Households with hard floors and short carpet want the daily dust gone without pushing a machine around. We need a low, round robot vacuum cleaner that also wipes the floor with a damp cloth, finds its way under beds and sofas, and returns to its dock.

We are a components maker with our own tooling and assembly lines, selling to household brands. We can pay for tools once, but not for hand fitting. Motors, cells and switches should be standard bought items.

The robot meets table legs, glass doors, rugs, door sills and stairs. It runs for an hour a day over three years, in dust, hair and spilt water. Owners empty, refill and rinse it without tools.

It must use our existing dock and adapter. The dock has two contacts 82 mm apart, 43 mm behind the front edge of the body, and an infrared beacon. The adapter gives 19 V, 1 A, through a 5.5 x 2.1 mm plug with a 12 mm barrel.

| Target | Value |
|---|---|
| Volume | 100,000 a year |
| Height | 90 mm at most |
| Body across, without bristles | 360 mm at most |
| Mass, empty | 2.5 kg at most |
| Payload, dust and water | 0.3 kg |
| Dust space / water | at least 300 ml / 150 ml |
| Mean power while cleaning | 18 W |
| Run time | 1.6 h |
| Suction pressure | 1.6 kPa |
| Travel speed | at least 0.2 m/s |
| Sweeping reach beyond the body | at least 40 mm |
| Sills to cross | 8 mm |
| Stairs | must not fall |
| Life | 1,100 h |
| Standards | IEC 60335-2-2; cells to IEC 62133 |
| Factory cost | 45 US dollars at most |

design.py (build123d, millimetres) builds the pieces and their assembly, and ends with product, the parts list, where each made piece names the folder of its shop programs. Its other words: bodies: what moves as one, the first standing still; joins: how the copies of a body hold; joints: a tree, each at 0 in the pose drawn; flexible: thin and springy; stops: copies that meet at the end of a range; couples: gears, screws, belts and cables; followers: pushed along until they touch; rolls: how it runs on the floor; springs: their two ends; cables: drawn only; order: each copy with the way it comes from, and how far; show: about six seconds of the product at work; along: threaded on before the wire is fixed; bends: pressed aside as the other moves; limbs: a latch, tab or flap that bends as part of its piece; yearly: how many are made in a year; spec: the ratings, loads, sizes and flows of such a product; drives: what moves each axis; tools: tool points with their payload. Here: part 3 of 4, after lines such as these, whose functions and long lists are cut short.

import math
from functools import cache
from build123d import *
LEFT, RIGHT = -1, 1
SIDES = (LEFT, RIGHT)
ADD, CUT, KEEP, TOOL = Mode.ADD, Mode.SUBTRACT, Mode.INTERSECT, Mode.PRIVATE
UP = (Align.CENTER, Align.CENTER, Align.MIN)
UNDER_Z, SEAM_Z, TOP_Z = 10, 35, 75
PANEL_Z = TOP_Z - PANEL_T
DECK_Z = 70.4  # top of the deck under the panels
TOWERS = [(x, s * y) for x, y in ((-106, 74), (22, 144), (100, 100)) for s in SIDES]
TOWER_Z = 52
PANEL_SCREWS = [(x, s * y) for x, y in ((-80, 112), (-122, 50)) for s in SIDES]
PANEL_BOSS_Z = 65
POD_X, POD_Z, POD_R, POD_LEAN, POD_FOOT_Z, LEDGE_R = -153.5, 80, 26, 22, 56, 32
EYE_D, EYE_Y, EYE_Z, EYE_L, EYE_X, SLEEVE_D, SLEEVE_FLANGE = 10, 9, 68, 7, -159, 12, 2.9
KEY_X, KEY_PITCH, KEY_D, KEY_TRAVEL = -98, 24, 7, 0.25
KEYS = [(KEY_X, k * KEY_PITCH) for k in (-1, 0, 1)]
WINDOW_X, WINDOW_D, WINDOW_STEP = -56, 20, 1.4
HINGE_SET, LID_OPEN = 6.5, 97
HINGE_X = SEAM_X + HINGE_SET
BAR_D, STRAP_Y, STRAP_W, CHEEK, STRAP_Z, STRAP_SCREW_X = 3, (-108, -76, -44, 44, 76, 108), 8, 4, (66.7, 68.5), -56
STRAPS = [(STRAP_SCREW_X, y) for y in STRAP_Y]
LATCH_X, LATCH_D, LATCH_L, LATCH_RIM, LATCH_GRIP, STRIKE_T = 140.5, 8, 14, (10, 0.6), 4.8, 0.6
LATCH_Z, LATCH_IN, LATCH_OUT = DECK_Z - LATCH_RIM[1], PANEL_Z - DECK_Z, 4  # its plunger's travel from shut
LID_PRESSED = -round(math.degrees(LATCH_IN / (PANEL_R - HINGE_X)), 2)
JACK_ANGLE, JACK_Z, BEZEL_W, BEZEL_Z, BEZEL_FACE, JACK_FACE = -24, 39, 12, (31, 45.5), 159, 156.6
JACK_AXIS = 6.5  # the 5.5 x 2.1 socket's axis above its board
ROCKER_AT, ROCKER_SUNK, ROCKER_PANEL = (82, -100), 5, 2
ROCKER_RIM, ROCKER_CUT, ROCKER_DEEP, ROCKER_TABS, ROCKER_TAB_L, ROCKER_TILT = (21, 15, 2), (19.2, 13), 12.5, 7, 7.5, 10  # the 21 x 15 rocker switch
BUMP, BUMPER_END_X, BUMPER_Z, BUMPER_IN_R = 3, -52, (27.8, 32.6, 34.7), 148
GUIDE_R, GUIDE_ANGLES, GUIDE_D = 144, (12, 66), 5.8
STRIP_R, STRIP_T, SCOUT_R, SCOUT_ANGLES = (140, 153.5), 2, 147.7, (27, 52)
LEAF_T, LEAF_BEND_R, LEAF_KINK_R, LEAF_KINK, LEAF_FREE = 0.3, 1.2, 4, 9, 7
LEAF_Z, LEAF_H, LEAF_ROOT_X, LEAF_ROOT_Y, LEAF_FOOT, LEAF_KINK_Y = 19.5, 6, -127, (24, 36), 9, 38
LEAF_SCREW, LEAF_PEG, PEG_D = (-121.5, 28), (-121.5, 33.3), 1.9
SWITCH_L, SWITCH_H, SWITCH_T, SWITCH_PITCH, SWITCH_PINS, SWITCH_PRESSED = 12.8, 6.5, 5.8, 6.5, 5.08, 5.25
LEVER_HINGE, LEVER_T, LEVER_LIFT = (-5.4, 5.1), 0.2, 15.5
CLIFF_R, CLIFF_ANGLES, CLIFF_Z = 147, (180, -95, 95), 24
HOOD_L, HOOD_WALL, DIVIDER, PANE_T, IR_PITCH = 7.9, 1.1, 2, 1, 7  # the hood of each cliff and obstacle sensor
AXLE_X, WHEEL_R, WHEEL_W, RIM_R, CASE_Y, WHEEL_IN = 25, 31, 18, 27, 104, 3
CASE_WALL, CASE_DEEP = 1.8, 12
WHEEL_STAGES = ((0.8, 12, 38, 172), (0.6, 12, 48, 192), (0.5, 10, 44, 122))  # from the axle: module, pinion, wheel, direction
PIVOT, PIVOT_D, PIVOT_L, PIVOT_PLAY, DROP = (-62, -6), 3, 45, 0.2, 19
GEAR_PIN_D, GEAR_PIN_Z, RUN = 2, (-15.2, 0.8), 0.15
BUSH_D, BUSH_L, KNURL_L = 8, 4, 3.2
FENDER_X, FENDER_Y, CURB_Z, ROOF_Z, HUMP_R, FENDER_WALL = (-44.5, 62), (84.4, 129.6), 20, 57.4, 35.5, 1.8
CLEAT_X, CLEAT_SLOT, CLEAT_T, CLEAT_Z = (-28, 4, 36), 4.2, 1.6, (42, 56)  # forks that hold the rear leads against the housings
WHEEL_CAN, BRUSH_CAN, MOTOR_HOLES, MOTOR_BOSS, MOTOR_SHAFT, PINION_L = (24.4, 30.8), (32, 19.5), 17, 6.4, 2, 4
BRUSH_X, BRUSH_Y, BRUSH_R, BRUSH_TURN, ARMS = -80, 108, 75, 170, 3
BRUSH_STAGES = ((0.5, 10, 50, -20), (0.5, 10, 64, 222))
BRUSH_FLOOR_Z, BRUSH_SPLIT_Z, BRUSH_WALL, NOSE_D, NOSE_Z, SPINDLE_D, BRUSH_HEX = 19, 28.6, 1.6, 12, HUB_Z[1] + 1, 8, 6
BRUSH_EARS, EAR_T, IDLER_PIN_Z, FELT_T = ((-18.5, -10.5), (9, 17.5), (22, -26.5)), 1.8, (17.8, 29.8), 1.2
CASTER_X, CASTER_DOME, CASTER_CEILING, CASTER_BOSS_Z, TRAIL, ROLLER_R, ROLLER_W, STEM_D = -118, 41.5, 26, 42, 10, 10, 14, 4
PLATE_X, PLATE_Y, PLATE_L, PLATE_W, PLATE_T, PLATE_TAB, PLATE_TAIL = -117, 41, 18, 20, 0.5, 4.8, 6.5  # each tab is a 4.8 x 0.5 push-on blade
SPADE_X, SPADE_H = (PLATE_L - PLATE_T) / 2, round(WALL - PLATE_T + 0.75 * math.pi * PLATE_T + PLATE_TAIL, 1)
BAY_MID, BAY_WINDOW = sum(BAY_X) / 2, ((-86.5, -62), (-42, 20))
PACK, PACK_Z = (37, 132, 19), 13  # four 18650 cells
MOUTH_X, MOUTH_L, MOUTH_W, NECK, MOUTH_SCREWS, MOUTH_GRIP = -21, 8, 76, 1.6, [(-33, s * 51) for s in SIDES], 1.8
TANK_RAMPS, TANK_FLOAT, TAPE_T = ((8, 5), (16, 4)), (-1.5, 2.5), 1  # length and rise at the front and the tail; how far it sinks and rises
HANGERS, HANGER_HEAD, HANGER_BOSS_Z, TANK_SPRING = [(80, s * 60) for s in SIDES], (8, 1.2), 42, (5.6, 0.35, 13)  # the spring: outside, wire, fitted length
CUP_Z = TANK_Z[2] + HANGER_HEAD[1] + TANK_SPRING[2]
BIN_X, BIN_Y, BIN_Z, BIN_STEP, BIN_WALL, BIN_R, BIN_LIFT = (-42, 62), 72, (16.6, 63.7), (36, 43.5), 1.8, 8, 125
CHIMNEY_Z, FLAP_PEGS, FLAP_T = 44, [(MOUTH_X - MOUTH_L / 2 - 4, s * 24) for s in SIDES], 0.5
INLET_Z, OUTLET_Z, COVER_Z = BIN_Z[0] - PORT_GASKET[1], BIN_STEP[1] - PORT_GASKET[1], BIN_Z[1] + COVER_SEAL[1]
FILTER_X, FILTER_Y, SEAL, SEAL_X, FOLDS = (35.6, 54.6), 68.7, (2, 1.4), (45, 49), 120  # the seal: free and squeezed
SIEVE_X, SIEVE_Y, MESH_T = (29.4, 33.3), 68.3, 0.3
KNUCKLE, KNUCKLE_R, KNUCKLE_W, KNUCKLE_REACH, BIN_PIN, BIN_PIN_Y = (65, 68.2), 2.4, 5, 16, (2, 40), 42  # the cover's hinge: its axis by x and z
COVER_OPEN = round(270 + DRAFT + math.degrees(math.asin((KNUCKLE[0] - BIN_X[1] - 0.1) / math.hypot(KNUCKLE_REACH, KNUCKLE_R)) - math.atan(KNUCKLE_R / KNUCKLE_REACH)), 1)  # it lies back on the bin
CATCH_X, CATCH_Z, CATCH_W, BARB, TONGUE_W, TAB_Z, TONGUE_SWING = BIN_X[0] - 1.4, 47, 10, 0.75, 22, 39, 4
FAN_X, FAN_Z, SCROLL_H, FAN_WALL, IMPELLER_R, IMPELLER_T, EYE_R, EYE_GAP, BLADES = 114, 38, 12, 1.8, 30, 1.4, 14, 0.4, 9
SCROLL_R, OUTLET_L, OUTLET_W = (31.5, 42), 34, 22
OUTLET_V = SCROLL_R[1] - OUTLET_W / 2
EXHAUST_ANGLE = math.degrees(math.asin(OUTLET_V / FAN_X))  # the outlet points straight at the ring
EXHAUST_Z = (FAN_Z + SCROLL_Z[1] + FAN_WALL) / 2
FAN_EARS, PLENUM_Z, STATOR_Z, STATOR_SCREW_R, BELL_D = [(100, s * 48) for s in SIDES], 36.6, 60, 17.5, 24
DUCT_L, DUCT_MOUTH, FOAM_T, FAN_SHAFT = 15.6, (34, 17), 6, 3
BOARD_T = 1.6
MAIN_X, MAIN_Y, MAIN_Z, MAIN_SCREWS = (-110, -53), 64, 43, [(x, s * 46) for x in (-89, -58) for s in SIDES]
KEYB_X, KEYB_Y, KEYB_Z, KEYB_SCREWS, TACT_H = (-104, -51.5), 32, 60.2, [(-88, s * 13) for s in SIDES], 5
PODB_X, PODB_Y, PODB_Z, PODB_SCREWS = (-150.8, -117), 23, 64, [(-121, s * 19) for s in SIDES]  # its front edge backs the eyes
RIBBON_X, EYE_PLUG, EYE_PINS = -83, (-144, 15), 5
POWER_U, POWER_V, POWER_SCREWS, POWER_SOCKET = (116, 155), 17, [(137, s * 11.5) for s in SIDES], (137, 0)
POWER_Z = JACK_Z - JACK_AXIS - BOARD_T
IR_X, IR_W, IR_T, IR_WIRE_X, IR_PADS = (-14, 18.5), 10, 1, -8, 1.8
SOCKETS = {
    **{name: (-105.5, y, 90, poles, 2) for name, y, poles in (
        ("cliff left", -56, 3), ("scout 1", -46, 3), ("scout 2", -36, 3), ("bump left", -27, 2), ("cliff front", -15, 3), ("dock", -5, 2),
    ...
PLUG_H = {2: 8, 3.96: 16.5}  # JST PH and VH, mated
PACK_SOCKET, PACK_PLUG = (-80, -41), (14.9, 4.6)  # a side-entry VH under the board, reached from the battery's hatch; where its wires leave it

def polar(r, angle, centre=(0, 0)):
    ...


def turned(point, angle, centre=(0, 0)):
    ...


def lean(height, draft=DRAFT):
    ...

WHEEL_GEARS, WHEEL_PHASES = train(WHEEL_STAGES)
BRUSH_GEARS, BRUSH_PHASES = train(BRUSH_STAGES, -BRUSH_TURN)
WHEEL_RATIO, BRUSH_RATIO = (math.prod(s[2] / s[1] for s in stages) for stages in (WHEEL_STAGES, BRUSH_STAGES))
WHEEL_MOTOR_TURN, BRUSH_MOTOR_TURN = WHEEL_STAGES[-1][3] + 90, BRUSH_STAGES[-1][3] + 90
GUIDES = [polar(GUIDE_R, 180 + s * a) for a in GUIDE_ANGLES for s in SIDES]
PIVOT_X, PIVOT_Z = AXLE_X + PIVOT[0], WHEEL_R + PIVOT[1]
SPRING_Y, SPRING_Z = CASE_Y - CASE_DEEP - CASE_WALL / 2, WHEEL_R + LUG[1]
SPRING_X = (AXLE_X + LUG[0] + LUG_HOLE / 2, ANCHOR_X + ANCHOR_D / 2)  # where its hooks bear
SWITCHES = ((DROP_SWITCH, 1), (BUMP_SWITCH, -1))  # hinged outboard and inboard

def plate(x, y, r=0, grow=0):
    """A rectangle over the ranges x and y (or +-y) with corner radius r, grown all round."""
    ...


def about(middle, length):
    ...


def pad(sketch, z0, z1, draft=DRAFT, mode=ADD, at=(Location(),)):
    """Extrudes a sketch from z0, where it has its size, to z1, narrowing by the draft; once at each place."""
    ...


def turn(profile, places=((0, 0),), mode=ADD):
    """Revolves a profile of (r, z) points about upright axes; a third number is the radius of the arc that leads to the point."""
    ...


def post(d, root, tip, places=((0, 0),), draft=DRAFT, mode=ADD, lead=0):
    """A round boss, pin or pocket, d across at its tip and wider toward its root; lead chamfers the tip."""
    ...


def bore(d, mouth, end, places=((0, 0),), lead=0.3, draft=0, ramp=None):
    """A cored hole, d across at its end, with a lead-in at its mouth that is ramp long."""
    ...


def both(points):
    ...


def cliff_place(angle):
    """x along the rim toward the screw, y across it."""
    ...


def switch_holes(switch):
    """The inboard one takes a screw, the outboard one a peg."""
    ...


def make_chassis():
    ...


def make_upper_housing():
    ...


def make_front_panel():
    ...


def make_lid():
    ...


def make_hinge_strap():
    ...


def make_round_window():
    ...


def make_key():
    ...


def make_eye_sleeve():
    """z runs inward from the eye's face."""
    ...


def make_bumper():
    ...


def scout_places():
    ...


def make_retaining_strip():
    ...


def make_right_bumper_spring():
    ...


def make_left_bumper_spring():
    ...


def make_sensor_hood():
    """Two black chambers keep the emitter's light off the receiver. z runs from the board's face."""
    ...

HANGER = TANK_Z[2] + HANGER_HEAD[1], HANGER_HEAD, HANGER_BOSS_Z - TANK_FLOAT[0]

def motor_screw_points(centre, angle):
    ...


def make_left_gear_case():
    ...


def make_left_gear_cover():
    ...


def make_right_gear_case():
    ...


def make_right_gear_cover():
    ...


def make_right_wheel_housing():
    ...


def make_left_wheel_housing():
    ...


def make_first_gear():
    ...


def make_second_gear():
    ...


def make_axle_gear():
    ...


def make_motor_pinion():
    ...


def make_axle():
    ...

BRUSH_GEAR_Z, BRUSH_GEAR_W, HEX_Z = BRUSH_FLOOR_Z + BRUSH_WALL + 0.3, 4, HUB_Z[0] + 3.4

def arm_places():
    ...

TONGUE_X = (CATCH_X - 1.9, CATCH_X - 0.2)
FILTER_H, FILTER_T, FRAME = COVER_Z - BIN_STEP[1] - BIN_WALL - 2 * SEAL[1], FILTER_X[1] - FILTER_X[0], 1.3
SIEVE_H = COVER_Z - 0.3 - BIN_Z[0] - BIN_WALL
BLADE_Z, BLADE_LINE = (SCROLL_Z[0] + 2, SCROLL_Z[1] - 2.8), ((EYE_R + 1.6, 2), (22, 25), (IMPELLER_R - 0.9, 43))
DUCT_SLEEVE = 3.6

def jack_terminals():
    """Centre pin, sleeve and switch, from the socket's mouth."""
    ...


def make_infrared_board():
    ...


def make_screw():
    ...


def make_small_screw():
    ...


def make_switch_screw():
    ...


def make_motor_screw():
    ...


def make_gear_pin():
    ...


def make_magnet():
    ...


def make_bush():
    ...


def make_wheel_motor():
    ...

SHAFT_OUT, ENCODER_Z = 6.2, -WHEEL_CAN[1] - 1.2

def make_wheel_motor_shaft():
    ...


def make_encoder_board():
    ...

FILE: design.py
def make_fan_rotor():
    with BuildPart() as rotor:
        back, r, bell = BLADE_Z[1] + IMPELLER_T - STATOR_Z, FAN_SHAFT / 2, BELL_D / 2
        turn([(0, back - 6.6), (r - 0.3, back - 6.6), (r, back - 6.3), (r, back), (bell - 1, back), (bell, back + 1), (bell, -1), (bell - 2, -1), (bell - 2, -6.7), (r, -6.7), (r, 1.4), (0, 1.4)])
    return rotor.part


def make_battery():
    with BuildPart() as pack:
        with BuildSketch(Plane.XZ):
            with Locations((0, PACK[2] / 2)):
                RectangleRounded(PACK[0], PACK[2], 9)
        extrude(amount=PACK[1] / 2, both=True)
    return pack.part


def make_microswitch():
    """It lies on z = 0 with its holes on the x axis and its lever toward +y."""
    with BuildPart() as case:
        pad(plate(SWITCH_L / 2, (-1.5, SWITCH_H - 1.5), 0.4), 0, SWITCH_T, 0)
        pad(plate(0.25, (-5, -1)), SWITCH_T / 2 - 0.6, SWITCH_T / 2 + 0.6, 0, at=[Pos(SWITCH_PINS * k, 0) for k in (-1, 0, 1)])
        for z in (0, SWITCH_T - 1.2):  # cheeks of the lever's hinge
            post(1.8, z, z + 1.2, [LEVER_HINGE], 0)
        post(1.3, 1.2, SWITCH_T - 1.2, [LEVER_HINGE], 0, CUT)
        post(0.66, 0, SWITCH_T, [LEVER_HINGE], 0, CUT)
        bore(2, 0, SWITCH_T, [(s * SWITCH_PITCH / 2, 0) for s in SIDES], 0)
    return case.part


def make_microswitch_lever():
    with BuildPart() as lever:
        post(1.2, 1.3, SWITCH_T - 1.3, [LEVER_HINGE], 0)
        post(0.6, 0.2, SWITCH_T - 0.2, [LEVER_HINGE], 0)
        pad(plate((0, SWITCH_L), LEVER_T / 2), 1.3, SWITCH_T - 1.3, 0, at=[Location((*LEVER_HINGE, 0), LEVER_LIFT)])
    return lever.part


def make_tact_switch():
    with BuildPart() as body:
        pad(plate(3, 3), 0, 3.5, 0)
        pad(plate(4.5, 0.35), 0, 0.3, 0, at=[Pos(0, s * 2.25) for s in SIDES])
        bore(3.6, 3.5, 1.5 - KEY_TRAVEL, lead=0)
    return body.part


def make_tact_button():
    with BuildPart() as button:
        post(3.5, 1.5, TACT_H, draft=0, lead=0.2)
    return button.part


def make_rocker_switch():
    """The rim's underside lies on z = 0 and the rocker faces +z."""
    (x, y), (length, width, rim) = (v / 2 for v in ROCKER_CUT), ROCKER_RIM
    with BuildPart() as housing:
        pad(plate(length / 2, width / 2, 1), 0, rim, 0)
        pad(plate(x - 0.15, y - 0.15), 0, -ROCKER_DEEP, 0)
        with BuildSketch(Plane.XZ):  # snap wedges
            Polygon((x - 0.2, 0.5 - ROCKER_PANEL), (x + 0.55, -0.9 - ROCKER_PANEL), (x - 0.2, -8.1), align=None)
            mirror(about=Plane.YZ)
        extrude(amount=2.9, both=True)
        pad(plate(x - 1.15, y - 0.85), rim, -4.6, 0, CUT)
        with Locations(Location((0, 0, rim / 2), (90, 0, 0))):
            Cylinder(0.65, 2 * y - 0.8, mode=CUT)
        pad(plate(0.4, 2.4), -ROCKER_DEEP, -ROCKER_DEEP - ROCKER_TAB_L, 0, at=[Pos(0, 0), Pos(ROCKER_TABS, 0)])
    return housing.part


def make_rocker():
    r, y, pivot = ROCKER_CUT[0] / 2 - 1.3, ROCKER_CUT[1] / 2, (0, 0, ROCKER_RIM[2] / 2)
    ends = 1.3 + lean(r, ROCKER_TILT)
    with BuildPart() as rocker:
        with BuildSketch(Plane(Location(pivot, (0, ROCKER_TILT, 0)) * Plane.XZ.location)):
            Circle(r)
            Polygon((0, 1.3), (-r, ends), (-r, -2), (r, -2), (r, ends), align=None, mode=KEEP)
        extrude(amount=y - 1, both=True)
        with Locations(Location(pivot, (90, 0, 0))):
            Cylinder(0.6, 2 * y - 0.9)
    return rocker.part


def make_jack():
    """Socket for a 5.5 x 2.1 plug with a 12 mm barrel; its mouth lies on x = 0 and faces +x."""
    along = [Location((0, 0, JACK_AXIS), (0, 90, 0))]
    with BuildPart() as socket:
        pad(plate((-3.5, 0), 4.5), 0, 11, 0)
        pad(plate((-14.5, 0), 4.5), 0, JACK_AXIS, 0)
        post(8.1, -14.5, -1, along, 0)
        bore(6.4, 0, -9.5, along, 0)
        post(2, -10, -1, along, 0, lead=0.5)
        pad(plate(0.2, 1.2), 1, -3.5, 0, at=jack_terminals())
    return socket.part


def make_eye():
    """z runs inward from its face."""
    with BuildPart() as can:
        turn([(3.9, 0), (EYE_D / 2 - 0.2, 0), (EYE_D / 2, 0.2), (EYE_D / 2, EYE_L), (0, EYE_L), (0, 1.6), (3.9, 1.6)])
        post(0.7, EYE_L, EYE_L + 3, [(0, s * EYE_PINS / 2) for s in SIDES], 0)
    return can.part


def make_eye_mesh():
    with BuildPart() as mesh:
        turn([(0, 0.2), (3.9, 0.8, -13), (3.9, 1.6), (0, 1.6)])
    return mesh.part


def make_latch():
    """z runs from the underside of its flange."""
    with BuildPart() as body:
        post(LATCH_D, 0, -LATCH_L, draft=0, lead=0.5)
        post(LATCH_RIM[0], 0, LATCH_RIM[1], draft=0)
        with BuildSketch(Plane.YZ):  # snap wedges
            Polygon((LATCH_D / 2 - 0.4, -LATCH_GRIP - 0.05), (LATCH_D / 2 - 0.4, -LATCH_GRIP - 5), (LATCH_D / 2 + 0.5, -LATCH_GRIP - 0.05), align=None)
            mirror(about=Plane.YZ)
        extrude(amount=1.2, both=True)
        bore(5.1, LATCH_RIM[1], 1.5 - LATCH_L, lead=0)
    return body.part


def make_latch_plunger():
    with BuildPart() as plunger:
        post(5, 1.5 - LATCH_L + LATCH_IN, PANEL_Z - LATCH_Z, draft=0, lead=0.3)
    return plunger.part


def make_latch_strike():
    with BuildPart() as strike:
        Cylinder(LATCH_D / 2, STRIKE_T, align=UP)
    return strike.part


# Where the pieces stand

FLIP = Rot(180, 0, 0)
OUTWARD = Plane((0, 0, 0), x_dir=(0, 0, 1), z_dir=(1, 0, 0)).location
JACK_FRAME, FAN_FRAME, CASTER_FRAME = Rot(0, 0, JACK_ANGLE), Pos(FAN_X, 0, 0), Pos(CASTER_X, 0, 0)
DUCT_FRAME = FAN_FRAME * Rot(0, 0, EXHAUST_ANGLE) * Pos(OUTLET_L, OUTLET_V, EXHAUST_Z) * OUTWARD
FILTER_FRAME = Pos(FILTER_X[0], 0, COVER_Z - SEAL[1] - FILTER_H / 2) * OUTWARD
ROCKER_FRAME = Location((*ROCKER_AT, UNDER_Z + ROCKER_SUNK), 90) * FLIP
EYE_FRAMES = [Location((EYE_X, s * EYE_Y, EYE_Z), (0, 90, 0)) for s in SIDES]
SIEVE_FRAME = Pos(SIEVE_X[0], 0, BIN_Z[0] + BIN_WALL + SIEVE_H / 2) * OUTWARD
CLIFF_FRAMES = [cliff_place(a) * Pos(0, 0, CLIFF_Z + HOOD_WALL + IR_T) * FLIP for a in CLIFF_ANGLES]
SCOUT_FRAMES = [p * Location((0, 0, SEAM_Z + STRIP_T + IR_W / 2), (90, 0, 0)) for p in scout_places()]
SWITCH_FRAMES = [Pos(x, s * y, z + SWITCH_T * (s * hand > 0)) * Rot(0, 0, 90) * Rot(0, 90 + 90 * s * hand, 0) for (x, y, z), hand in SWITCHES for s in SIDES]
BRUSH_TOP = BRUSH_SPLIT_Z + EAR_T


def module(side):
    return Location((AXLE_X, side * CASE_Y, WHEEL_R), (90, 0, 0))


def in_module(side, at=(0, 0), z=0, angle=0):
    """Places a piece that both modules share, with its z outboard."""
    return module(side) * Location((*at, -side * z), angle) * (FLIP if side > 0 else Location())


def in_brush(side, at=(0, 0), z=0, angle=0):
    return Location((BRUSH_X + at[0], side * (BRUSH_Y + at[1]), z), side * angle)


def wheel_motor(side):
    return in_module(side, WHEEL_GEARS[3], CASE_WALL, WHEEL_MOTOR_TURN) * FLIP


def brush_motor(side):
    return in_brush(side, BRUSH_GEARS[2], BRUSH_TOP, BRUSH_MOTOR_TURN) * FLIP


def spot(place, x=0, y=0, z=0):
    return [round(v, 3) for v in (place * Pos(x, y, z)).position]


def way(place, x=0, y=0, z=0):
    return [round(b - a, 3) for a, b in zip(spot(place), spot(place, x, y, z))]


def names(piece, *numbers):
    return [f"{piece}-{n}" for n in numbers]


def nth(piece, k, count):
    """The k-th set of count copies."""
    return names(piece, *range((k - 1) * count + 1, k * count + 1))


# Cables

def wire(d, colour, points, bodies=()):
    """A wire along points, each corner rounded to three diameters or more; bodies names what each point moves with."""
    points, bodies = [Vector(p) for p in points], bodies or ["frame"] * len(points)
    ways = [(b - a).normalized() for a, b in zip(points, points[1:])]
    through = [(bodies[0], points[0], ways[0])]
    for body, point, come, go in zip(bodies[1:], points[1:], ways, ways[1:]):
        reach = max(3.3 * d * math.tan(math.radians(come.get_angle(go)) / 2), 1.5)
        through += [(body, point - come * reach, come), (body, point + go * reach, go)]
    through.append((bodies[-1], points[-1], ways[-1]))
    kept = [t for t, before in zip(through, [None, *through]) if not before or (t[1] - before[1]).length > 0.3]
    return {"d": d, "finish": f"{colour} plastic", "through": [[b, [round(v, 2) for v in p], [round(v, 3) for v in w]] for b, p, w in kept]}

def pins(name):
    x, y, angle, poles, pitch = SOCKETS[name]
    return [Vector(*polar(pitch * (k - (poles - 1) / 2), angle, (x, y)), MAIN_Z + BOARD_T + PLUG_H[pitch]) for k in range(poles)]


def lead(name, d, colours, rise, *corners, apart):
    """Wires that rise from a plug on the main board, run as a bundle along the corners, and end so far apart; a corner's fourth entry is its body."""
    starts, colours, apart = pins(name), colours.split(), Vector(apart)
    path = [Vector(*SOCKETS[name][:2], z) for z in (starts[0].Z, rise)] + [Vector(c[:3]) for c in corners]
    bodies = ["frame"] * 2 + [c[3] if len(c) > 3 else "frame" for c in corners]
    ways = [(b - a).normalized() for a, b in zip(path, path[1:])]
    wires = []
    for k, (colour, start) in enumerate(zip(colours, starts)):
        beside, points = Vector(polar(0.53 * d / math.sin(math.pi / len(colours)), SOCKETS[name][2] + 180 + 360 * k / len(colours))), [start]
        for point, come, go in zip(path[1:], ways, ways[1:]):
            bend = Axis((0, 0, 0), come.cross(go))
            points.append(point + beside - come * beside.dot(come + go) / come.dot(come + go))
            beside = beside.rotate(bend, come.get_angle(go))
        shift = apart * (k - (len(colours) - 1) / 2)
        if apart.length > 10:
            points[-1] = path[-2] + shift
        wires.append(wire(d, colour, [*points, path[-1] + shift], bodies))
    return wires


SIGNAL_D, MOTOR_D, POWER_D, SENSOR = 0.9, 1.1, 1.7, "black yellow red"


def side_wires(side, name):
    encoder = spot(in_module(side, WHEEL_GEARS[3], CASE_WALL - ENCODER_Z + 0.5))
    tabs = spot(brush_motor(side), z=-BRUSH_CAN[1] - 1.2)
    cliff_frame, arm = CLIFF_FRAMES[(side + 3) // 2], f"{name} arm"
    cliff, tab = spot(cliff_frame, IR_WIRE_X), (PLATE_X + SPADE_X, side * PLATE_Y)
    (drop_x, drop_y, drop_z), (bump_x, bump_y, bump_z) = ((x + 5, side * (y + hand * SWITCH_PINS / 2), z + SWITCH_T / 2) for (x, y, z), hand in SWITCHES)
    dock, edge = pins("dock")[(side + 1) // 2], side * (PODB_Y + 4)
    return [
        *lead(f"wheel {name}", SIGNAL_D, "red yellow black orange brown", 61, (-56, side * 92, 60.5), (-50, side * 128, 60), (-36, side * 141, 61), (*encoder[:2], 61, arm), (*encoder[:2], encoder[2] + 10.6, arm), apart=(1.4, 0, 0)),
        *lead(f"drop {name}", SIGNAL_D, "green black", 58, (-50, side * 86, drop_z), (-46, side * 117, drop_z), (drop_x + 4.6, side * 117, drop_z), (drop_x + 4.6, drop_y, drop_z), (drop_x, drop_y, drop_z), apart=(0, SWITCH_PINS, 0)),
        *lead(f"brush {name}", MOTOR_D, "black red", 58, (*tabs[:2], 58), tabs, apart=way(brush_motor(side), x=side * BRUSH_CAN[0] * 2 / 3)),
        *lead(f"cliff {name}", SIGNAL_D, SENSOR, 62, (-94, side * 72, 62), (-80, side * 98, 60.5), (-62, side * 131, 55), (-40, side * 146, 50), (*cliff[:2], 44), cliff, apart=way(cliff_frame, y=IR_PADS)),
        *lead(f"bump {name}", SIGNAL_D, "blue black", 57, (bump_x + 5, bump_y, 57), (bump_x + 5, bump_y, bump_z), (bump_x, bump_y, bump_z), apart=(0, SWITCH_PINS, 0)),
        wire(1.2, "red" if side < 0 else "black", [dock, (dock.X, dock.Y, 57), (-114, dock.Y, 57), (-111.8, dock.Y, 40), (-111.8, tab[1], 40), (*tab, 31), (*tab, UNDER_Z + SPADE_H)]),
        *[wire(SIGNAL_D, colour, [(EYE_X + EYE_L + 3, y, EYE_Z), (x, y, EYE_Z), (x, edge, PODB_Z + 2.6), (x, edge, PODB_Z - 4.2), (x, side * (EYE_PLUG[1] + 8.3), PODB_Z - 4.2)])
          for colour, x, y in zip(("white", "black"), about(EYE_PLUG[0], -2 * side), about(side * EYE_Y, EYE_PINS))],
    ]


def scout_lead(k, *between):
    root, knee = (spot(SCOUT_FRAMES[k], IR_WIRE_X, 0, z) for z in (0, -6.2))
    return lead(f"scout {k + 1}", SIGNAL_D, SENSOR, 58.5, *between, (*knee[:2], 58.5), knee, root, apart=way(SCOUT_FRAMES[k], y=IR_PADS))


def pack_wire(k, colour):
    """It lies in a loop over the pack, long enough to lift the pack out before the plug is pulled."""
    (x, y), z = PACK_SOCKET, MAIN_Z - PACK_PLUG[1]
    out, far, back = x + 3.96 * k, BAY_WINDOW[1][1] - 5 - 1.9 * k, BAY_WINDOW[0][1] - 4 - 1.9 * k
    return wire(POWER_D, colour, [(out, y + PACK_PLUG[0], z), (out, far, z), (back + 3.3, far, z), (back, y + 7, z), (back, y + 7, PACK_Z + PACK[2])])


CHANNEL_Y = FENDER_Y[0] + 0.3 - CLEAT_SLOT / 2
LANE_Z = CLEAT_Z[0] + 2.5, CLEAT_Z[0] + 7  # the lower and the upper lead in the forks
front_cliff, charger, rocker_tabs = spot(CLIFF_FRAMES[0], IR_WIRE_X), turned(POWER_SOCKET, JACK_ANGLE), spot(ROCKER_FRAME, ROCKER_TABS / 2, 0, -ROCKER_DEEP - ROCKER_TAB_L)
CABLES = [
    *side_wires(LEFT, "left"), *side_wires(RIGHT, "right"),
    *scout_lead(0, (-117, -68, 58.5), (-114, -86, 58.5)), *scout_lead(1), *scout_lead(2), *scout_lead(3, (-92, 70, 58.5)),
    *lead("cliff front", SIGNAL_D, SENSOR, 57, (-119, -12, 57), (-122, -10, 32.6), (*front_cliff[:2], 32.6), front_cliff, apart=way(CLIFF_FRAMES[0], y=IR_PADS)),
    # The pod lead and the key ribbon lie in loops, so that the upper housing lifts far enough to unplug them
    *lead("pod", SIGNAL_D, "red white green blue black", 57, (-122, 3, 50), (-138, 3, 48), (-138, 22, 48), (-122, 22, 50), (-107.5, 21, 59.8), (-109, SOCKETS["pod"][1], 59.8), (PODB_X[1], SOCKETS["pod"][1], 59.8), apart=(0, -2, 0)),
    *[wire(1, "white", [pin, *((x, pin.Y, z) for x, z in ((pin.X, 56), (pin.X - 6, 56), (pin.X - 14, 48), (-101, 48), (-101, 56.6), (RIBBON_X, 56.6), (RIBBON_X, KEYB_Z)))]) for pin in pins("keys")],
    *[pack_wire(k, colour) for k, colour in enumerate(("black", "white", "red"), -1)],
    *lead("charge", MOTOR_D, "red black white orange yellow green", 58.6, (-57, -52, 57), (-51, -CHANNEL_Y, LANE_Z[1]), (80, -CHANNEL_Y, LANE_Z[1]), (100, -72, 54), (*charger, 54), (*charger, POWER_Z + BOARD_T + PLUG_H[2]), apart=way(JACK_FRAME, y=-2)),
    *lead("switch", POWER_D, "red red", 66.8, (-79, -63, 66.8), (-75, -69, 54), (-54, -CHANNEL_Y, LANE_Z[0]), (rocker_tabs[0], -CHANNEL_Y, LANE_Z[0]), (*rocker_tabs[:2], LANE_Z[0]), rocker_tabs, apart=way(ROCKER_FRAME, x=ROCKER_TABS)),
    *lead("fan", MOTOR_D, "red black blue yellow", 59, (-59, 60, 56), (-51, CHANNEL_Y, LANE_Z[0]), (44, CHANNEL_Y, LANE_Z[0]), (78, CHANNEL_Y, 62), (*polar(36, 120, (FAN_X, 0)), STATOR_Z + 3.5), (*polar(11.5, 120, (FAN_X, 0)), STATOR_Z + 3.5), apart=polar(2, 30)),
]


# The product

def made(names, material, finish, **more):
    return {name: {"folder": name.lower().replace(" ", "_"), "material": material, "finish": finish, **more} for name in ([names] if isinstance(names, str) else names)}


def pair(*parts):
    return [f"{hand} {part}" for part in parts for hand in ("Left", "Right")]


def bought(what, material, finish, grams, **more):
    return {"bought": what, "material": material, "finish": finish, "grams": grams, **more}


def hinge(name, on, at, axis, **more):
    return {"name": name, "type": "hinge", "on": on, "moves": name, "at": list(at), "axis": list(axis), **more}


def slide(name, at, axis, travel, start=0, **more):
    return {"name": name, "type": "slide", "on": "frame", "moves": name, "at": list(at), "axis": list(axis), "range": [start, travel], **more}


def put(copies, direction=(0, 0, 1), travel=80):
    return {"put": copies if isinstance(copies, list) else [copies], "from": list(direction), "travel": travel}


def group(name, first, *steps):
    return {"group": name, "steps": [{"put": first if isinstance(first, list) else [first]}, *steps]}


BELOW, CLIP_PATH = (0, 0, -1), [[-8, 0, 0], [0, 0, 60]]
HANDS = [(1, LEFT, "left", "Left"), (2, RIGHT, "right", "Right")]
MOTOR_THREADS = [{"male": False, "d": 2.5, "pitch": 0.45, "from": [x, 0, 0], "to": [x, 0, -3]} for x in (-MOTOR_HOLES / 2, MOTOR_HOLES / 2)]
WHEEL_MOTOR = "brushed DC motor 370 with 8-pole Hall encoder and knurled shaft end, 7.4 V, 5200 rpm, 1.7 mN m rated, 10 mN m and 1 A stalled"
BRUSH_MOTOR = "brushed DC motor 500 with knurled shaft end, 7.4 V, 5400 rpm, 1.4 mN m rated, 6 mN m and 0.6 A stalled"
FAN_MOTOR = "brushless fan motor with driver board, ball bearings and knurled shaft end, 7.4 V 12 W, 17000 rpm"
MICROSWITCH = "snap-action switch with hinged lever, case 12.8 x 6.5 x 5.8, 3 A, solder pins"
TACT = "SMD key switch, 6 mm square, 5 high, 1.6 N"
ROCKER = "rectangular rocker switch 21 x 15, cut-out 19.2 x 13, 1-pole, 10 A"
LATCH = "miniature snap-in magnetic push latch 8 x 14, 4 mm travel, 6 N hold, with strike"
EYE = "ultrasonic transducer 10 mm, 40 kHz, with lead and PH plug"
MOP = "microfibre mop cloth with self-adhesive hook tape"
MESH_EFFICIENCY = 0.9


def wheel_module_steps(k, side, name, Name):
    inboard, outboard = (0, -side, 0), (0, side, 0)
    return [
        group(f"{name} cover", f"{Name} gear cover-1", put(f"Bush-{2 * k}", outboard, 20)),
        group(f"{name} wheel", f"Wheel-{k}", put(f"Tyre-{k}", outboard, 30)),  # the tyre is moulded on, not pushed on
        group(f"{name} gearbox", f"{Name} gear case-1", put([f"Bush-{2 * k - 1}", *nth("Gear pin", k, 2)], inboard, 30),
              put([f"Wheel motor-{k}", f"Wheel motor shaft-{k}", f"Encoder board-{k}"], outboard, 40), put(nth("Motor screw", k, 2), inboard, 25), put(f"Motor pinion-{k}", inboard, 25),
              put(f"Axle-{k}", inboard, 40), put([f"Axle gear-{k}", f"First gear-{k}"], inboard, 30), put(f"Second gear-{k}", inboard, 30),
              put(f"@{name} cover", inboard, 30), put(nth("Case screw", k, 3), inboard, 20), put(f"@{name} wheel", outboard, 40)),
        group(f"{name} module", f"{Name} wheel housing-1", put(f"@{name} gearbox", BELOW, 70), put(f"Pivot pin-{k}", inboard, 55),
              put([f"Microswitch-{k}", f"Microswitch lever-{k}"], travel=20), put(f"Switch screw-{k}", travel=20), put(f"Wheel spring-{k}", travel=20)),
        put(f"@{name} module"), put(nth("Module screw", k, 3)),
    ]


def brush_drive_steps(k, side, name, Name):
    return [
        group(f"{name} brush motor", f"{Name} brush cover-1", put([f"Brush motor-{k}", f"Brush motor shaft-{k}"], travel=30), put(nth("Motor screw", k + 2, 2), BELOW, 20), put(f"Motor pinion-{k + 2}", BELOW, 20)),
        put(f"{Name} brush case-1"), put([f"Brush gear-{k}", f"Idler pin-{k}"]), put(f"Brush idler-{k}"), put(f"@{name} brush motor"), put(nth("Gearbox screw", k, 3)),
    ]


product = {
    "name": "Round robot vacuum cleaner with ultrasonic pod",
    "yearly": 100000,
    "pieces": {
        **made("Chassis", "ABS", "white plastic"), **made("Front panel", "ABS", "white plastic"), **made("Lid", "ABS", "white plastic"),
        **made("Upper housing", "ABS", "black plastic"),  # the grade is clear ABS dyed black, which passes infrared: the obstacle sensors and the dock's receiver look through the ring
        **made("Hinge strap", "acetal (POM)", "white plastic"), **made("Round window", "PC", "#2a0c10 plastic"), **made("Key", "ABS", "black plastic"), **made("Eye sleeve", "silicone", "black rubber"), **made("Jack bezel", "ABS", "#2c2c2e plastic"),
        **made("Bumper", "ABS", "black plastic"), **made("Retaining strip", "ABS", "black plastic"),
        **made(pair("bumper spring"), "stainless spring steel 301", "stainless steel", flexible=True),
        **made("Sensor hood", "ABS", "black plastic"), **made("Cliff window", "PC", "#2a0c10 plastic"), **made("Charging plate", "brass C260", "nickel", set=True), **made("Battery cover", "ABS", "white plastic"),
        **made("Suction mouth", "ABS", "dark grey plastic"), **made("Scraper", "TPE", "black rubber"),
        **made("Caster fork", "PA6", "black plastic"), **made("Caster roller", "acetal (POM)", "black plastic"), **made("Caster stem", "cold-heading steel C10C", "zinc steel"),
        **made(pair("gear case", "gear cover", "wheel housing"), "ABS", "dark grey plastic"), **made(pair("brush case", "brush cover"), "PA6", "dark grey plastic"),
        **made("First gear", "acetal (POM)", "white plastic"), **made("Second gear", "PA6", "#e8e0c8 plastic"), **made("Axle gear", "acetal (POM)", "white plastic"),
        **made("Motor pinion", "brass C360", "brass"), **made("Axle", "cold-heading steel C10C", "zinc steel"), **made("Wheel", "ABS", "dark grey plastic"), **made("Tyre", "TPE", "black rubber"),
        **made("Wheel spring", "spring steel", "steel"), **made("Brush idler", "PA6", "#e8e0c8 plastic"), **made("Brush gear", "acetal (POM)", "white plastic"),
        **made("Brush hub", "TPU", "#f5b614 plastic"), **made("Brush felt", "felt", "grey felt"),
        **made("Bin", "SAN", "clear"), **made("Bin cover", "ABS", "grey plastic"), **made("Inlet flap", "rubber EPDM", "grey rubber"), **made(("Filter frame", "Sieve frame"), "ABS", "dark grey plastic"),
        **made(("Inlet gasket", "Outlet gasket", "Cover gasket", "Filter gasket", "Fan gasket", "Exhaust foam"), "foam", "dark grey foam"),
        **made(("Fan scroll", "Fan cover", "Impeller", "Impeller shroud"), "ABS", "light grey plastic"), **made("Exhaust duct", "rubber EPDM", "black rubber"),
        **made("Tank", "ABS", "dark grey plastic"), **made("Tank lid", "ABS", "dark grey plastic"), **made("Tank plug", "silicone", "grey rubber"), **made("Wick", "felt", "white felt"),
        **made("Tank hanger", "cold-heading steel C10C", "zinc steel"), **made("Tank spring", "stainless steel 304", "stainless steel"),
        **made(("Main board", "Key board", "Pod board", "Power board", "Infrared board"), "FR4", "green plastic"),
        "Wheel motor": bought(WHEEL_MOTOR, "steel", "zinc steel", 50, threads=MOTOR_THREADS), "Wheel motor shaft": bought(WHEEL_MOTOR, "steel", "steel", 2), "Encoder board": bought(WHEEL_MOTOR, "FR4", "green plastic", 1.2),
        "Brush motor": bought(BRUSH_MOTOR, "steel", "zinc steel", 44, threads=MOTOR_THREADS), "Brush motor shaft": bought(BRUSH_MOTOR, "steel", "steel", 0.6),
        "Fan stator": bought(FAN_MOTOR, "steel", "zinc steel", 26), "Fan rotor": bought(FAN_MOTOR, "steel", "steel", 14),
        "Battery": bought("lithium-ion pack 2S2P 18650, 7.4 V 4400 mAh, with protection board and thermistor", "lithium-ion cells", "#1f5fc4 plastic", 195),
        "Microswitch": bought(MICROSWITCH, "pbt", "black plastic", 0.5), "Microswitch lever": bought(MICROSWITCH, "stainless steel 301", "stainless steel", 0.1),
        "Tact switch": bought(TACT, "pa6", "black plastic", 0.25), "Tact button": bought(TACT, "pom", "grey plastic", 0.03),
        "Rocker switch": bought(ROCKER, "pa66", "black plastic", 3.4), "Rocker": bought(ROCKER, "pa66", "black plastic", 1.1),
        "Jack": bought("DC-005 power jack for a 5.5 x 2.1 plug, 2.5 A", "pbt", "black plastic", 1.7),
        "Eye": bought(EYE, "aluminium", "aluminium", 0.7), "Eye mesh": bought(EYE, "steel", "black paint", 0.1),
        "Latch": bought(LATCH, "pom", "black plastic", 0.8), "Latch plunger": bought(LATCH, "pom", "grey plastic", 0.6), "Latch strike": bought("steel strike disc 8 x 0.6", "steel", "zinc steel", 0.2),
        "Tuft": {**bought("tuft of PA66 bristles, 3.8 x 61", "nylon bristles", "black plastic", 0.4), "flexible": True},
        "Filter pleats": bought("pleated filter medium E11, 134 x 14 x 18, 300 cm2", "filter paper", "white paper", 4), "Sieve mesh": bought("woven nylon filter mesh 0.3, 136 x 46", "fabric", "white fabric", 0.5),
        "Mop cloth": bought(MOP, "fabric", "dark grey fabric", 12), "Hook tape": bought(MOP, "fabric", "black fabric", 0.6),  # the cloth peels off the tape for washing
        "Bush": bought("sintered bronze bush 5 x 8 x 4", "sintered bronze", "bronze", 0.8),
        "Gear pin": {"bought": "ISO2338 2x16"}, "Idler pin": {"bought": "ISO2338 2x12"}, "Pivot pin": {"bought": "ISO2338 3x45"}, "Bin pin": {"bought": "ISO2338 2x40"},
        "Roller pin": bought("steel axle pin 3 x 20, knurled at one end", "steel", "zinc steel", 1.1),
        "Magnet": {"bought": "MAGNET 6x3"}, "Clip": {"bought": "DIN6799 3.2"}, "Switch screw": {"bought": "TAPPING 1.7x10"},
        "Motor screw": {"bought": "ISO7045 M2.5x4"},  # with a patch of thread lock
        **{f"{n} screw": {"bought": "TAPPING 2.9x9.5"} for n in ("Housing", "Panel", "Module", "Gearbox", "Strip", "Fan", "Board", "Hatch")},
        **{f"{n} screw": {"bought": "TAPPING 2.2x6.5"} for n in ("Case", "Brush", "Cliff", "Spring", "Mouth", "Stator", "Deck", "Strap")},
    },
    "bodies": {
        "frame": ["Chassis-1"],
        **{body: copies for k, _, name, Name in HANDS for body, copies in {
            f"{name} arm": [f"{Name} gear case-1", f"{Name} gear cover-1", f"Wheel motor-{k}", f"Encoder board-{k}", *nth("Bush", k, 2), *nth("Gear pin", k, 2), *nth("Motor screw", k, 2), *nth("Case screw", k, 3)],
            f"{name} wheel": [f"Axle-{k}", f"Axle gear-{k}", f"Wheel-{k}", f"Tyre-{k}"],
            f"{name} second gear": [f"Second gear-{k}"], f"{name} first gear": [f"First gear-{k}"], f"{name} wheel rotor": [f"Wheel motor shaft-{k}", f"Motor pinion-{k}"],
            f"{name} brush": [f"Brush gear-{k}", f"Brush hub-{k}", f"Brush screw-{k}", *nth("Tuft", k, ARMS)],
            f"{name} brush idler": [f"Brush idler-{k}"], f"{name} brush rotor": [f"Brush motor shaft-{k}", f"Motor pinion-{k + 2}"],
            f"{name} drop lever": [f"Microswitch lever-{k}"], f"{name} bump lever": [f"Microswitch lever-{k + 2}"],
        }.items()},
        "fan": ["Fan rotor-1", "Impeller-1", "Impeller shroud-1"],
        "caster": ["Caster fork-1", "Caster stem-1", "Roller pin-1", "Clip-1"], "roller": ["Caster roller-1"],
        "bumper": ["Bumper-1"], "lid": ["Lid-1", "Round window-1", "Latch strike-1", *nth("Hinge strap", 1, len(STRAPS)), *nth("Strap screw", 1, len(STRAPS))], "latch": ["Latch plunger-1"], "power switch": ["Rocker-1"],
        **{f"key {k}": [f"Key-{k}", f"Tact button-{k}"] for k in (1, 2, 3)},
        "bin": ["Bin-1", "Inlet flap-1", "Filter frame-1", "Filter pleats-1", "Filter gasket-1", "Sieve frame-1", "Sieve mesh-1", *names("Magnet", 6, 7)],
        "bin cover": ["Bin cover-1", "Cover gasket-1", "Magnet-3", *names("Bin pin", 1, 2)],
        "tank": ["Tank-1", "Tank lid-1", "Tank plug-1", "Mop cloth-1", *nth("Wick", 1, 3), *names("Hook tape", 1, 2), *names("Magnet", 1, 2), *names("Tank hanger", 1, 2), *names("Clip", 2, 3)],
    },
    "joins": [
        *[join for k, _, _, Name in HANDS for join in (
            [f"Bush-{2 * k - 1}", f"{Name} gear case-1", "press"], [f"Bush-{2 * k}", f"{Name} gear cover-1", "press"], *([pin, f"{Name} gear case-1", "press"] for pin in nth("Gear pin", k, 2)),
            [f"Motor pinion-{k}", f"Wheel motor shaft-{k}", "press"], [f"Motor pinion-{k + 2}", f"Brush motor shaft-{k}", "press"],
            [f"Axle gear-{k}", f"Axle-{k}", "press"], [f"Wheel-{k}", f"Axle-{k}", "press"], [f"Tyre-{k}", f"Wheel-{k}", "overmould"],
            [f"Pivot pin-{k}", f"{Name} wheel housing-1", "press"], [f"Magnet-{k + 3}", "Chassis-1", "glue"], [f"Magnet-{k + 5}", "Bin-1", "glue"], [f"Bin pin-{k}", "Bin cover-1", "press"],
            [f"Idler pin-{k}", f"{Name} brush case-1", "press"], *([f"Brush hub-{k}", tuft, "overmould"] for tuft in nth("Tuft", k, ARMS)),
            [f"Eye sleeve-{k}", "Upper housing-1", "press"], [f"Eye-{k}", f"Eye sleeve-{k}", "press"], [f"Charging plate-{k}", "Chassis-1", "stake"],  # its front tab is bent over
            [f"Magnet-{k}", "Tank lid-1", "glue"], [f"Magnet-{k}", f"Tank hanger-{k}", "magnet"], [f"Hook tape-{k}", "Tank-1", "glue"])],
        ["Caster stem-1", "Caster fork-1", "press"], ["Roller pin-1", "Caster fork-1", "press"],
        ["Impeller-1", "Fan rotor-1", "press"], ["Impeller shroud-1", "Impeller-1", "weld"], ["Fan cover-1", "Fan scroll-1", "weld"],  # all welds are ultrasonic
        ["Exhaust duct-1", "Fan scroll-1", "glue"], ["Exhaust foam-1", "Exhaust duct-1", "glue"],
        ["Inlet gasket-1", "Chassis-1", "glue"], ["Fan gasket-1", "Chassis-1", "glue"], ["Outlet gasket-1", "Fan scroll-1", "glue"], ["Cover gasket-1", "Bin cover-1", "glue"],
        ["Inlet flap-1", "Bin-1", "glue"], ["Filter pleats-1", "Filter frame-1", "glue"], ["Filter gasket-1", "Filter frame-1", "glue"], ["Sieve mesh-1", "Sieve frame-1", "glue"], ["Magnet-3", "Bin cover-1", "glue"],
        ["Tank lid-1", "Tank-1", "weld"], ["Tank plug-1", "Tank lid-1", "press"], *[[wick, "Tank-1", "press"] for wick in nth("Wick", 1, 3)],  # the tank is pulled off its hangers and the plug out for filling
        ["Round window-1", "Lid-1", "glue"], ["Latch strike-1", "Lid-1", "glue"], ["Latch-1", "Upper housing-1", "snap"], ["Rocker switch-1", "Chassis-1", "snap"],
        ["Jack-1", "Power board-1", "solder"], *[[switch, "Key board-1", "solder"] for switch in nth("Tact switch", 1, 3)],
        *[[f"Cliff window-{k}", f"Sensor hood-{k}", "glue"] for k in (1, 2, 3)],
        *[[f"{piece}-{k}", "Retaining strip-1", "glue"] for piece in ("Infrared board", "Sensor hood") for k in (4, 5, 6, 7)],  # dabs of hot melt in their slots, which peel off for a repair
    ],
    "joints": [
        *[joint for k, side, name, _ in HANDS for joint in (
            hinge(f"{name} arm", "frame", (PIVOT_X, side * CASE_Y, PIVOT_Z), (0, 1, 0), range=[0, DROP], lifted=True),
            *(hinge(f"{name} {part}", f"{name} arm", spot(in_module(side, at, -CASE_DEEP / 4)), (0, -1, 0)) for part, at in zip(("wheel", "second gear", "first gear", "wheel rotor"), WHEEL_GEARS)),
            *(hinge(f"{name} {part}", "frame", spot(in_brush(side, at, z)), (0, 0, side)) for part, at, z in zip(("brush", "brush idler", "brush rotor"), BRUSH_GEARS, (BRUSH_FLOOR_Z - 4, BRUSH_GEAR_Z + 4, BRUSH_TOP))),
            *(hinge(f"{name} {part} lever", "frame", spot(place, *LEVER_HINGE, SWITCH_T / 2), way(place, z=-1), range=[0, LEVER_LIFT]) for part, place in zip(("drop", "bump"), SWITCH_FRAMES[k - 1::2])))],
        hinge("fan", "frame", (FAN_X, 0, STATOR_Z - 3), BELOW),
        hinge("caster", "frame", (CASTER_X, 0, CASTER_CEILING + 4), (0, 0, 1)), hinge("roller", "caster", (CASTER_X + TRAIL, 0, ROLLER_R), (0, -1, 0)),
        slide("bumper", (-GUIDE_R, 0, BUMPER_Z[1] + 1), (1, 0, 0), BUMP),  # it also turns 0.9 degrees about either end
        hinge("lid", "frame", (HINGE_X, 0, PANEL_Z), (0, -1, 0), range=[LID_PRESSED, LID_OPEN], holds_by=["Latch strike-1", "Latch plunger-1"]),  # by the plunger's magnet
        slide("latch", (LATCH_X, 0, LATCH_Z), (0, 0, 1), LATCH_OUT, -LATCH_IN),  # it stays in or springs out at every other press
        hinge("power switch", "frame", spot(ROCKER_FRAME, z=ROCKER_RIM[2] / 2), way(ROCKER_FRAME, y=-1), range=[0, 2 * ROCKER_TILT]),
        *[slide(f"key {k}", (*at, DECK_Z), BELOW, KEY_TRAVEL) for k, at in enumerate(KEYS, 1)],
        slide("bin", (10, 0, BIN_Z[0]), (0, 0, 1), BIN_LIFT, comes_out=True, holds_by="hand", after={"lid": LID_OPEN}),  # two pairs of magnets hold it down with 13 N
        hinge("bin cover", "bin", (KNUCKLE[0], 0, KNUCKLE[1]), (0, 1, 0), range=[0, COVER_OPEN], holds_by=["Bin cover-1", "Bin-1"], after={"lid": LID_OPEN, "bin": BIN_LIFT, "bin latch": TONGUE_SWING}),
        slide("tank", (HANGERS[0][0], 0, CUP_Z), (0, 0, 1), TANK_FLOAT[1], TANK_FLOAT[0], lifted=True),  # its weight and two springs press the cloth down, with 1.7 N empty and 3.5 N full
    ],
    "stops": [
        *[stop for _, _, name, Name in HANDS for stop in (
            {"joint": f"{name} arm", "at": 0, "between": [f"{Name} gear cover-1", f"{Name} wheel housing-1"]},
            {"joint": f"{name} arm", "at": DROP, "between": [f"{Name} gear case-1", f"{Name} wheel housing-1"]})],
        *[{"joint": "bumper", "at": at, "between": ["Bumper-1", "Chassis-1"]} for at in (0, BUMP)],
        *[{"joint": "lid", "at": at, "between": ["Lid-1", "Upper housing-1"]} for at in (LID_PRESSED, LID_OPEN)],
        {"joint": "bin", "at": 0, "between": ["Bin-1", "Chassis-1"]}, {"joint": "bin cover", "at": COVER_OPEN, "between": ["Bin cover-1", "Bin-1"]},
        *[{"joint": "tank", "at": at, "between": [copy, "Chassis-1"]} for at, copy in zip(TANK_FLOAT, ("Clip-2", "Tank lid-1"))],
    ],
    "couples": [
        {"follows": f"{name} {follower}", "drive": f"{name} {leader}", "ratio": -stage[2] / stage[1], "between": [pinion, wheel]}
        for k, _, name, _ in HANDS for follower, leader, stage, pinion, wheel in (
            ("second gear", "wheel", WHEEL_STAGES[0], f"Second gear-{k}", f"Axle gear-{k}"), ("first gear", "second gear", WHEEL_STAGES[1], f"First gear-{k}", f"Second gear-{k}"),
            ("wheel rotor", "first gear", WHEEL_STAGES[2], f"Motor pinion-{k}", f"First gear-{k}"),
            ("brush idler", "brush", BRUSH_STAGES[0], f"Brush idler-{k}", f"Brush gear-{k}"), ("brush rotor", "brush idler", BRUSH_STAGES[1], f"Motor pinion-{k + 2}", f"Brush idler-{k}"))
    ],
    "followers": [follower for k, _, name, Name in HANDS for follower in (
        {"joint": f"{name} drop lever", "between": [f"Microswitch lever-{k}", f"{Name} gear case-1"], "toward": -1},
        {"joint": f"{name} bump lever", "between": [f"Microswitch lever-{k + 2}", "Bumper-1"], "toward": -1})] + [
        {"joint": "latch", "between": ["Latch plunger-1", "Latch strike-1"], "toward": 1}],
    "springs": [spring for k, side, name, _ in HANDS for spring in (
        {"copy": f"Wheel spring-{k}", "from": [f"{name} arm", [SPRING_X[0], side * SPRING_Y, SPRING_Z]], "to": ["frame", [SPRING_X[1], side * SPRING_Y, SPRING_Z]]},
        {"copy": f"Tank spring-{k}", "from": ["tank", [*HANGERS[k - 1], HANGER[0]]], "to": ["frame", [*HANGERS[k - 1], CUP_Z]]})],
    "bends": [[f"{Name} bumper spring-1", "Bumper-1"] for *_, Name in HANDS],
    "limbs": [
        {"name": "inlet flap", "of": "Inlet flap-1", "box": [[MOUTH_X - MOUTH_L / 2 - 1, -MOUTH_W, -1], [0, MOUTH_W, 2]], "at": [MOUTH_X - MOUTH_L / 2 - 1, 0, CHIMNEY_Z + FLAP_T], "axis": [0, -1, 0], "range": [0, 60]},
        {"name": "bin latch", "of": "Bin cover-1", "box": [[TONGUE_X[0] - 1, -TONGUE_W / 2 - 0.5, TAB_Z - 1], [BIN_X[0], TONGUE_W / 2 + 0.5, COVER_Z - 0.1]], "at": [sum(TONGUE_X) / 2, 0, COVER_Z], "axis": [0, 1, 0], "range": [0, TONGUE_SWING]},
    ],
    "rolls": {"along": [-1, 0, 0], "wheels": [["left wheel", "Tyre-1"], ["right wheel", "Tyre-2"], ["roller", "Caster roller-1"]]},
    "drives": [
        *[drive for k, _, name, _ in HANDS for drive in (
            {"joint": f"{name} wheel", "by": [f"Wheel motor-{k}", f"Wheel motor shaft-{k}"], "speed": 480, **{key: round(t * WHEEL_RATIO * MESH_EFFICIENCY ** 3, 3) for key, t in (("rated", 0.0017), ("peak", 0.01))}},
            {"joint": f"{name} brush", "by": [f"Brush motor-{k}", f"Brush motor shaft-{k}"], "speed": 900, **{key: round(t * BRUSH_RATIO * MESH_EFFICIENCY ** 2, 3) for key, t in (("rated", 0.0014), ("peak", 0.006))}})],
        {"joint": "fan", "by": ["Fan stator-1", "Fan rotor-1"], "rated": 0.005, "peak": 0.009, "speed": 102000},
    ],
    "tools": [{"on": "Bin-1", "at": [0, 0, 35], "payload_kg": 0.3}],
    # Supply: the 7.4 V pack (6.0 to 8.4 V) gives 2.4 A at work and 5 A with all motors stalled, through its plug, a 6.3 A fuse and the rocker switch, which cuts every drive.
    # 3.3 V, 0.25 A: regulator on the main board, for controller, gyro, encoders, key, pod and infrared boards.
    # 19 V, 0.45 A of the adapter's 1 A: jack or dock plates, to the lithium charger on the power board. It runs by itself, with the rocker off or the pack cut out too: precharge, 0.9 A, 8.4 V, off at 0.08 A and while the pack is too hot or cold.
    # The charge lead, wired pin for pin, carries that current and the pack's thermistor, and tells the controller of dock, cord and charging; with the cord in, the drives stay off.
    # Wheel motors (1 A each) and encoders: an interlocked dual bridge that brakes and limits the current, and a timer input each, by the five-wire wheel leads. Drop and bump switches: digital inputs, by their two-wire leads.
    # Brush motors (0.6 A each): one MOSFET, diode and shunt each, by the brush leads; the controller stops a brush that draws over 0.4 A. The left motor has its leads the other way round, so that both brushes sweep inward.
    # Fan (1.6 A): own driver, with supply, speed and tacho in the four-wire fan lead.
    # Cliff and obstacle boards: emitters pulsed by one MOSFET (140 mA), receivers on analogue inputs, by the three-wire cliff and scout leads. Eyes (by their own leads) and dock receiver: pod board, by the pod lead.
    # Keys, remote receiver and bin sensor: key board, by the white ribbon. There are no holding brakes and no emergency stop.
    "cables": CABLES,
    "order": [
        {"put": ["Chassis-1"]},
        put(names("Charging plate", 1, 2), BELOW, 30), put(["Rocker switch-1", "Rocker-1"], BELOW, 30), put(names("Magnet", 4, 5)),
        put(names("Tank spring", 1, 2), BELOW, 50), put(names("Tank hanger", 1, 2), BELOW, 50), {"put": names("Clip", 2, 3), "path": CLIP_PATH},
        group("mouth", "Suction mouth-1", put("Scraper-1", travel=20)), put("@mouth", BELOW, 30), put(names("Mouth screw", 1, 2), BELOW, 30),
        *[step for k in (1, 2, 3) for step in (group(f"cliff hood {k}", f"Sensor hood-{k}", put(f"Cliff window-{k}", BELOW, 20)), put(f"@cliff hood {k}"))],
        put(nth("Infrared board", 1, 3)), put(nth("Cliff screw", 1, 3)),
        group("caster", "Caster fork-1", put("Caster stem-1", BELOW, 40), put("Caster roller-1", BELOW, 30), put("Roller pin-1", (0, 1, 0), 30)),
        put("@caster", BELOW, 50), {"put": ["Clip-1"], "path": CLIP_PATH},
        *[step for hand in HANDS for step in (*brush_drive_steps(*hand), *wheel_module_steps(*hand))],
        put(["Inlet gasket-1", "Fan gasket-1"]),
        group("impeller", "Impeller-1", put("Impeller shroud-1", BELOW, 20)),
        group("fan motor", "Fan cover-1", put(["Fan stator-1", "Fan rotor-1"], travel=30), put(nth("Stator screw", 1, 3), travel=20), put("@impeller", BELOW, 30)),
        group("fan", "Fan scroll-1", put("@fan motor", travel=30), put("Exhaust duct-1", way(DUCT_FRAME, z=1), 30), put("Exhaust foam-1", way(DUCT_FRAME, z=1), 30), put("Outlet gasket-1", travel=20)),
        group("power", "Power board-1", put("Jack-1", travel=20)), put("@power"), put(names("Board screw", 5, 6)), put("Jack bezel-1"),
        put("@fan"), put(names("Fan screw", 1, 2)),
        put(["Left bumper spring-1", "Right bumper spring-1"]), put(names("Spring screw", 1, 2)), *[put([f"Microswitch-{k}", f"Microswitch lever-{k}"]) for k in (3, 4)], put(names("Switch screw", 3, 4)),
        put("Bumper-1"), put("Retaining strip-1"), put(nth("Strip screw", 1, 4)),
        *[step for k, place in enumerate(SCOUT_FRAMES, 4) for step in (group(f"scout {k - 3}", f"Infrared board-{k}", put(f"Sensor hood-{k}", way(place, z=1), 20)), put(f"@scout {k - 3}"))],
        put("Main board-1"), put(nth("Board screw", 1, 4)),
        group("filter", "Filter frame-1", put("Filter pleats-1", (-1, 0, 0), 20), put("Filter gasket-1", (1, 0, 0), 20)),
        group("bin cover", "Bin cover-1", put("Cover gasket-1", BELOW, 30), put("Magnet-3", travel=20)), group("sieve", "Sieve frame-1", put("Sieve mesh-1", (-1, 0, 0), 20)),
        group("bin", "Bin-1", put(names("Magnet", 6, 7), BELOW, 20), put("Inlet flap-1"), put("@filter"), put("@sieve"), put("@bin cover"), *[put(f"Bin pin-{k}", (0, side, 0), 60) for k, side, *_ in HANDS]), put("@bin"),
        group("lid", "Lid-1", put("Round window-1", travel=20), put("Latch strike-1", BELOW, 20)),
        group("keys", "Key board-1", *[put([f"Tact switch-{k}", f"Tact button-{k}"], travel=20) for k in (1, 2, 3)]),
        *[group(f"eye {k}", f"Eye sleeve-{k}", put([f"Eye-{k}", f"Eye mesh-{k}"], (-1, 0, 0), 20)) for k in (1, 2)],
        group("top", "Upper housing-1", *[{"put": [f"@eye {k}"], "path": [[8, 0, 0], [0, 0, -60]]} for k in (1, 2)],
              put("Pod board-1", BELOW), put("@keys", BELOW), put(nth("Deck screw", 1, 4), BELOW), put(["Latch-1", "Latch plunger-1"], travel=30), put(nth("Key", 1, 3), travel=30),
              put("@lid", travel=30), put(nth("Hinge strap", 1, len(STRAPS)), BELOW), put(nth("Strap screw", 1, len(STRAPS)), BELOW), put("Front panel-1", travel=30), put(nth("Panel screw", 1, 4), BELOW)),
        put("@top"), put(nth("Housing screw", 1, 6), BELOW),
        put("Battery-1", BELOW), put("Battery cover-1", BELOW, 30), put(names("Hatch screw", 1, 2), BELOW, 30),
        put(names("Brush felt", 1, 2), BELOW, 30),
        *[group(f"{name} side brush", f"Brush hub-{k}", *[put(tuft, way(in_brush(side, angle=BRUSH_PHASES[0]) * arm, z=1), 20) for tuft, arm in zip(nth("Tuft", k, ARMS), arm_places())]) for k, side, name, _ in HANDS],  # the hub is moulded round the tufts
        *[put(f"@{name} side brush", BELOW, 30) for _, _, name, _ in HANDS], put(names("Brush screw", 1, 2), BELOW, 30),
        group("tank", "Tank-1", put(nth("Wick", 1, 3), travel=30), put("Tank lid-1", travel=30), put(["Tank plug-1", *names("Magnet", 1, 2)], travel=20), put(["Mop cloth-1", *names("Hook tape", 1, 2)], BELOW, 20)),
        put("@tank", BELOW, 40),
    ],
    "show": [
        {"move": {"roll": 300, "left brush": 900, "right brush": 900, "fan": 3600, "inlet flap": 50}, "seconds": 2, "steady": True},
        {"move": {"bumper": BUMP}, "seconds": 0.3},
        {"move": {"roll": 180, "bumper": 0, "left brush": 1440, "right brush": 1440, "fan": 5760, "caster": 180}, "seconds": 1.2},
        {"move": {"lid": LID_OPEN, "inlet flap": 0}, "seconds": 0.8}, {"move": {"bin": 65}, "seconds": 0.6},
        {"move": {"bin latch": TONGUE_SWING}, "seconds": 0.2}, {"move": {"bin cover": 110}, "seconds": 0.6}, {"move": {"bin cover": 0}, "seconds": 0.5}, {"move": {"bin latch": 0}, "seconds": 0.1},
        {"move": {"bin": 0}, "seconds": 0.5}, {"move": {"lid": 0}, "seconds": 0.6},
    ],
    "spec": {
        "grams": 2100,
        "size": [None, None, POD_Z], "volts": 7.4, "watts": 18, "run_hours": 1.6,
        "flows": [{"of": "air", "bar": 0.016, "in": [MOUTH_X, 0, UNDER_Z], "out": spot(DUCT_FRAME, z=DUCT_L - DUCT_SLEEVE + 0.3), "open": {"inlet flap": 50}}],
    },
}

if __name__ == "__main__":
    screw, small_screw, motor_screw, pinion, magnet, bush, infrared = make_screw(), make_small_screw(), make_motor_screw(), make_motor_pinion(), make_magnet(), make_bush(), make_infrared_board()
    hood, home = make_sensor_hood(), Location((0, 0, 0))
    assembly = Compound(children=[
        home * make_chassis(),  # Chassis-1
        home * make_upper_housing(),  # Upper housing-1
        home * make_front_panel(),  # Front panel-1
        home * make_lid(),  # Lid-1
        *[Pos(0, y, 0) * make_hinge_strap() for y in STRAP_Y],  # Hinge strap
        *[Pos(*at, STRAP_Z[0]) * FLIP * small_screw for at in STRAPS],  # Strap screw

        Pos(WINDOW_X, 0, TOP_Z) * make_round_window(),  # Round window-1
        *[Pos(*at) * make_key() for at in KEYS],  # Key
        *[place * make_eye_sleeve() for place in EYE_FRAMES],  # Eye sleeve
        *[place * make_eye() for place in EYE_FRAMES],  # Eye
        *[place * make_eye_mesh() for place in EYE_FRAMES],  # Eye mesh
        Pos(LATCH_X, 0, LATCH_Z) * make_latch(),  # Latch-1
        Pos(LATCH_X, 0, LATCH_Z) * make_latch_plunger(),  # Latch plunger-1
        Pos(LATCH_X, 0, PANEL_Z) * make_latch_strike(),  # Latch strike-1
        *[Pos(*at, TOWER_Z - 2.2) * FLIP * screw for at in TOWERS],  # Housing screw
        *[Pos(*at, PANEL_BOSS_Z - 2) * FLIP * screw for at in PANEL_SCREWS],  # Panel screw
        home * make_bumper(),  # Bumper-1
        home * make_retaining_strip(),  # Retaining strip-1
        *[Pos(*at, SEAM_Z + STRIP_T) * screw for at in GUIDES],  # Strip screw
        home * make_left_bumper_spring(),  # Left bumper spring-1
        home * make_right_bumper_spring(),  # Right bumper spring-1
        *[Pos(*at, LEAF_Z + LEAF_T) * small_screw for at in both([LEAF_SCREW])],  # Spring screw
        *[place * make_microswitch() for place in SWITCH_FRAMES],  # Microswitch
        *[place * make_microswitch_lever() for place in SWITCH_FRAMES],  # Microswitch lever
        *[Pos(*at, switch[2] + SWITCH_T) * make_switch_screw() for switch, _ in SWITCHES for at in both(switch_holes(switch)[:1])],  # Switch screw
        module(LEFT) * make_left_gear_case(),  # Left gear case-1
        module(RIGHT) * make_right_gear_case(),  # Right gear case-1
        module(LEFT) * make_left_gear_cover(),  # Left gear cover-1
        module(RIGHT) * make_right_gear_cover(),  # Right gear cover-1
        home * make_left_wheel_housing(),  # Left wheel housing-1
        home * make_right_wheel_housing(),  # Right wheel housing-1
        *[wheel_motor(s) * make_wheel_motor() for s in SIDES],  # Wheel motor
        *[wheel_motor(s) * make_wheel_motor_shaft() for s in SIDES],  # Wheel motor shaft
        *[wheel_motor(s) * make_encoder_board() for s in SIDES],  # Encoder board
        *[in_module(s, at) * FLIP * motor_screw for s in SIDES for at in motor_screw_points(WHEEL_GEARS[3], WHEEL_MOTOR_TURN)],  # Motor screw
        *[in_module(s, WHEEL_GEARS[3], -0.6 - PINION_L, WHEEL_PHASES[3]) * pinion for s in SIDES],  # Motor pinion
        *[in_module(s, WHEEL_GEARS[2], 0, WHEEL_PHASES[2]) * make_first_gear() for s in SIDES],  # First gear
        *[in_module(s, WHEEL_GEARS[1], 0, WHEEL_PHASES[1]) * make_second_gear() for s in SIDES],  # Second gear
        *[in_module(s) * make_axle_gear() for s in SIDES],  # Axle gear
        *[in_module(s) * make_axle() for s in SIDES],  # Axle
        *[in_module(s, z=z) * bush for s in SIDES for z in (0, -CASE_DEEP - BUSH_L)],  # Bush
        *[in_module(s, at, GEAR_PIN_Z[0]) * make_gear_pin() for s in SIDES for at in WHEEL_GEARS[1:3]],  # Gear pin
